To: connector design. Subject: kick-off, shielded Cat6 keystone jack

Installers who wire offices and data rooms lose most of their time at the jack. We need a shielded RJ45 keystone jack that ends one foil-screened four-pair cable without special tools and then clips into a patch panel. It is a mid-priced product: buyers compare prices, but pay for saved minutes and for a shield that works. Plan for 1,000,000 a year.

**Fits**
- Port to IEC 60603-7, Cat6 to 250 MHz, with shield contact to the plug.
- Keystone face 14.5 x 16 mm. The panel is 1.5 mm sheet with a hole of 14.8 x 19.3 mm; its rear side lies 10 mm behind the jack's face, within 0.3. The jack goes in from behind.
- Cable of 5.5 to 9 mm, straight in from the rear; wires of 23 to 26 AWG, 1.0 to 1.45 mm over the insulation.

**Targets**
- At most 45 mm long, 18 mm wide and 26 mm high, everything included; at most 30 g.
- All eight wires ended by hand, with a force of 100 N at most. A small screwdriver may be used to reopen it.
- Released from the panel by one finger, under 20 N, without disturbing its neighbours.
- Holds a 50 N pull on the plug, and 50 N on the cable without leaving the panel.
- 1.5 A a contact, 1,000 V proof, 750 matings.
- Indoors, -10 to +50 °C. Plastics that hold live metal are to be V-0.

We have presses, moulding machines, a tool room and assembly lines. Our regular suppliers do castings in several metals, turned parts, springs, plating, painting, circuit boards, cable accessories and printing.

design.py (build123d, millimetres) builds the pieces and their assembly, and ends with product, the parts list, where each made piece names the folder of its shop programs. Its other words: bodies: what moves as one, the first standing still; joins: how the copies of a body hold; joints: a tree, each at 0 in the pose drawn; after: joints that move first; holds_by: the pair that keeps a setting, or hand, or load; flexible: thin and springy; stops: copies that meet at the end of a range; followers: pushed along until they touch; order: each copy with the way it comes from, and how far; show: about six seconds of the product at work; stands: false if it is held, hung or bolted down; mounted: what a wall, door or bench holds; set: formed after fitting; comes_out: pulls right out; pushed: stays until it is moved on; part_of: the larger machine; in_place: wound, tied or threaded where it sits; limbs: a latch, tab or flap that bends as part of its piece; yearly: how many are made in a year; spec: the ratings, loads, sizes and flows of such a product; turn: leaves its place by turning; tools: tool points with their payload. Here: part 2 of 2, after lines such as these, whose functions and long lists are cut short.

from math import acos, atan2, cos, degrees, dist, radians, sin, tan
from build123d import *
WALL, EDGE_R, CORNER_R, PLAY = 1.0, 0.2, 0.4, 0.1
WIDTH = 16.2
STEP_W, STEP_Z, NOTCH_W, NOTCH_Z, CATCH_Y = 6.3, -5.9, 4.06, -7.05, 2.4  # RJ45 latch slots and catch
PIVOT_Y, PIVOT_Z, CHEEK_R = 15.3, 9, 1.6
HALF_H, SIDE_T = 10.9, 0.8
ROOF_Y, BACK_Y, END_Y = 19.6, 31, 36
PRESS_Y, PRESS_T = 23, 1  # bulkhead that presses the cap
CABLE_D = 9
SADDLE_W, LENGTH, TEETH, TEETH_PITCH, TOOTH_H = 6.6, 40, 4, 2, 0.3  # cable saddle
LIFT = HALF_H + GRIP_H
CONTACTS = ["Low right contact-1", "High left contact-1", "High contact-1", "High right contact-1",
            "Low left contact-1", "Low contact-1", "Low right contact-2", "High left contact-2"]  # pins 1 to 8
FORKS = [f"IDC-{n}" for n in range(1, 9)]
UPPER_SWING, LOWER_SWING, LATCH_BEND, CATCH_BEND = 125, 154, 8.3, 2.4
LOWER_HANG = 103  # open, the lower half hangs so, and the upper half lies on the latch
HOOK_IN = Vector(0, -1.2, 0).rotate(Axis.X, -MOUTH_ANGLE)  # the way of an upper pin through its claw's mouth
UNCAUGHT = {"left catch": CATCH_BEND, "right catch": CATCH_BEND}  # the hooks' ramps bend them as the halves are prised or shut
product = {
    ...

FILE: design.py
    "stops": [{"joint": "upper half", "at": 0, "between": ["Upper half-1", "Lower half-1"]},
              {"joint": "upper half", "at": UPPER_SWING, "between": ["Upper half-1", "latch"]},
              {"joint": "lower half", "at": LOWER_SWING, "between": ["Lower half-1", "Body-1"]},
              {"joint": "latch", "at": LATCH_BEND, "between": ["latch", "Body-1"]},
              {"joint": "wire cap", "at": 0, "between": ["Wire cap-1", "IDC block-1"]}],
    "followers": [{"joint": "wire cap", "between": ["Wire cap-1", "Lower half-1", "Upper half-1"], "pushed": True}],

    "order": [
        {"put": ["Body-1"]},
        {"put": ["Shield spring-1", "Shield spring-2"], "from": [0, 1, 0], "travel": 22},
        {"group": "contacts", "steps": [
            {"put": ["Carrier-1"]},
            {"put": CONTACTS, "from": [0, -1, 0], "travel": 16}]},
        {"group": "insert", "steps": [
            {"put": ["Board-1"]},
            {"put": FORKS, "from": [0, 1, 0], "travel": 5},
            {"put": ["@contacts"], "from": [0, -1, 0], "travel": 5},
            {"put": ["IDC block-1"], "from": [0, 1, 0], "travel": 10}]},
        {"put": ["@insert"], "from": [0, 1, 0], "travel": 22},
        {"put": ["Panel latch-1", "Bond spring-1"], "from": [0, 1, 0], "travel": 14},
        {"put": ["Wire cap-1"], "from": [0, 1, 0], "travel": 10},
        *[{"put": [half], "turn": {"at": [0, PIVOT_Y, LIFT + way * PIVOT_Z], "axis": [way, 0, 0], "angle": 70},
           "path": [[0, HOOK_IN.Y, way * HOOK_IN.Z], [0, 0, way * 10]]} for half, way in (("Lower half-1", -1), ("Upper half-1", 1))],
        {"put": ["Cable tie-1"], "in_place": "tied"},
    ],
    "show": [
        {"move": UNCAUGHT, "seconds": 0.4},
        {"move": {"upper half": UPPER_SWING, "lower half": LOWER_HANG}, "seconds": 1.6},
        {"move": {"wire cap": 6}, "seconds": 0.7},
        {"move": {"wire cap": 2.5}, "seconds": 0.7},
        {"move": {"upper half": 0, "lower half": 0}, "seconds": 2.4},
        {"move": {"left catch": 0, "right catch": 0}, "seconds": 0.2},
        {"move": {"latch": LATCH_BEND}, "seconds": 0.5},
        {"move": {"latch": 0}, "seconds": 0.3},
    ],
    "spec": {
        "size": [WIDTH, LENGTH, None], "grams": 26,
        "mates": [["Body-1", "RJ45 jack"], ["Body-1", "keystone jack"]],
        "swap": {"pull": [0, 1, 0], "grip": "Upper half-1", "release": "latch", "tools": False},
        "loads": [{"on": "Body-1", "newtons": 50, "way": [0, -1, 0], "at": [STEP_W / 2 - WALL / 2, CATCH_Y, LIFT + STEP_Z - WALL / 2]},  # a pull on the plug
                  {"on": "Lower half-1", "newtons": 50, "way": [0, 1, 0], "at": [0, LENGTH - WALL, LIFT - CABLE_D / 2]},  # a pull on the cable
                  {"on": "Wire cap-1", "newtons": 200, "way": [0, -1, 0], "at": [0, PRESS_Y, LIFT]},  # eight wires pressed into their forks
                  {"on": "Upper half-1", "newtons": 80, "way": [0, 0, -1], "at": [0, BACK_Y - WALL, LIFT + HALF_H]}],  # the hand that shuts it
        "amps": {"Low contact-1": 1.5, "High contact-1": 1.5, "IDC-1": 1.5},
    },
}
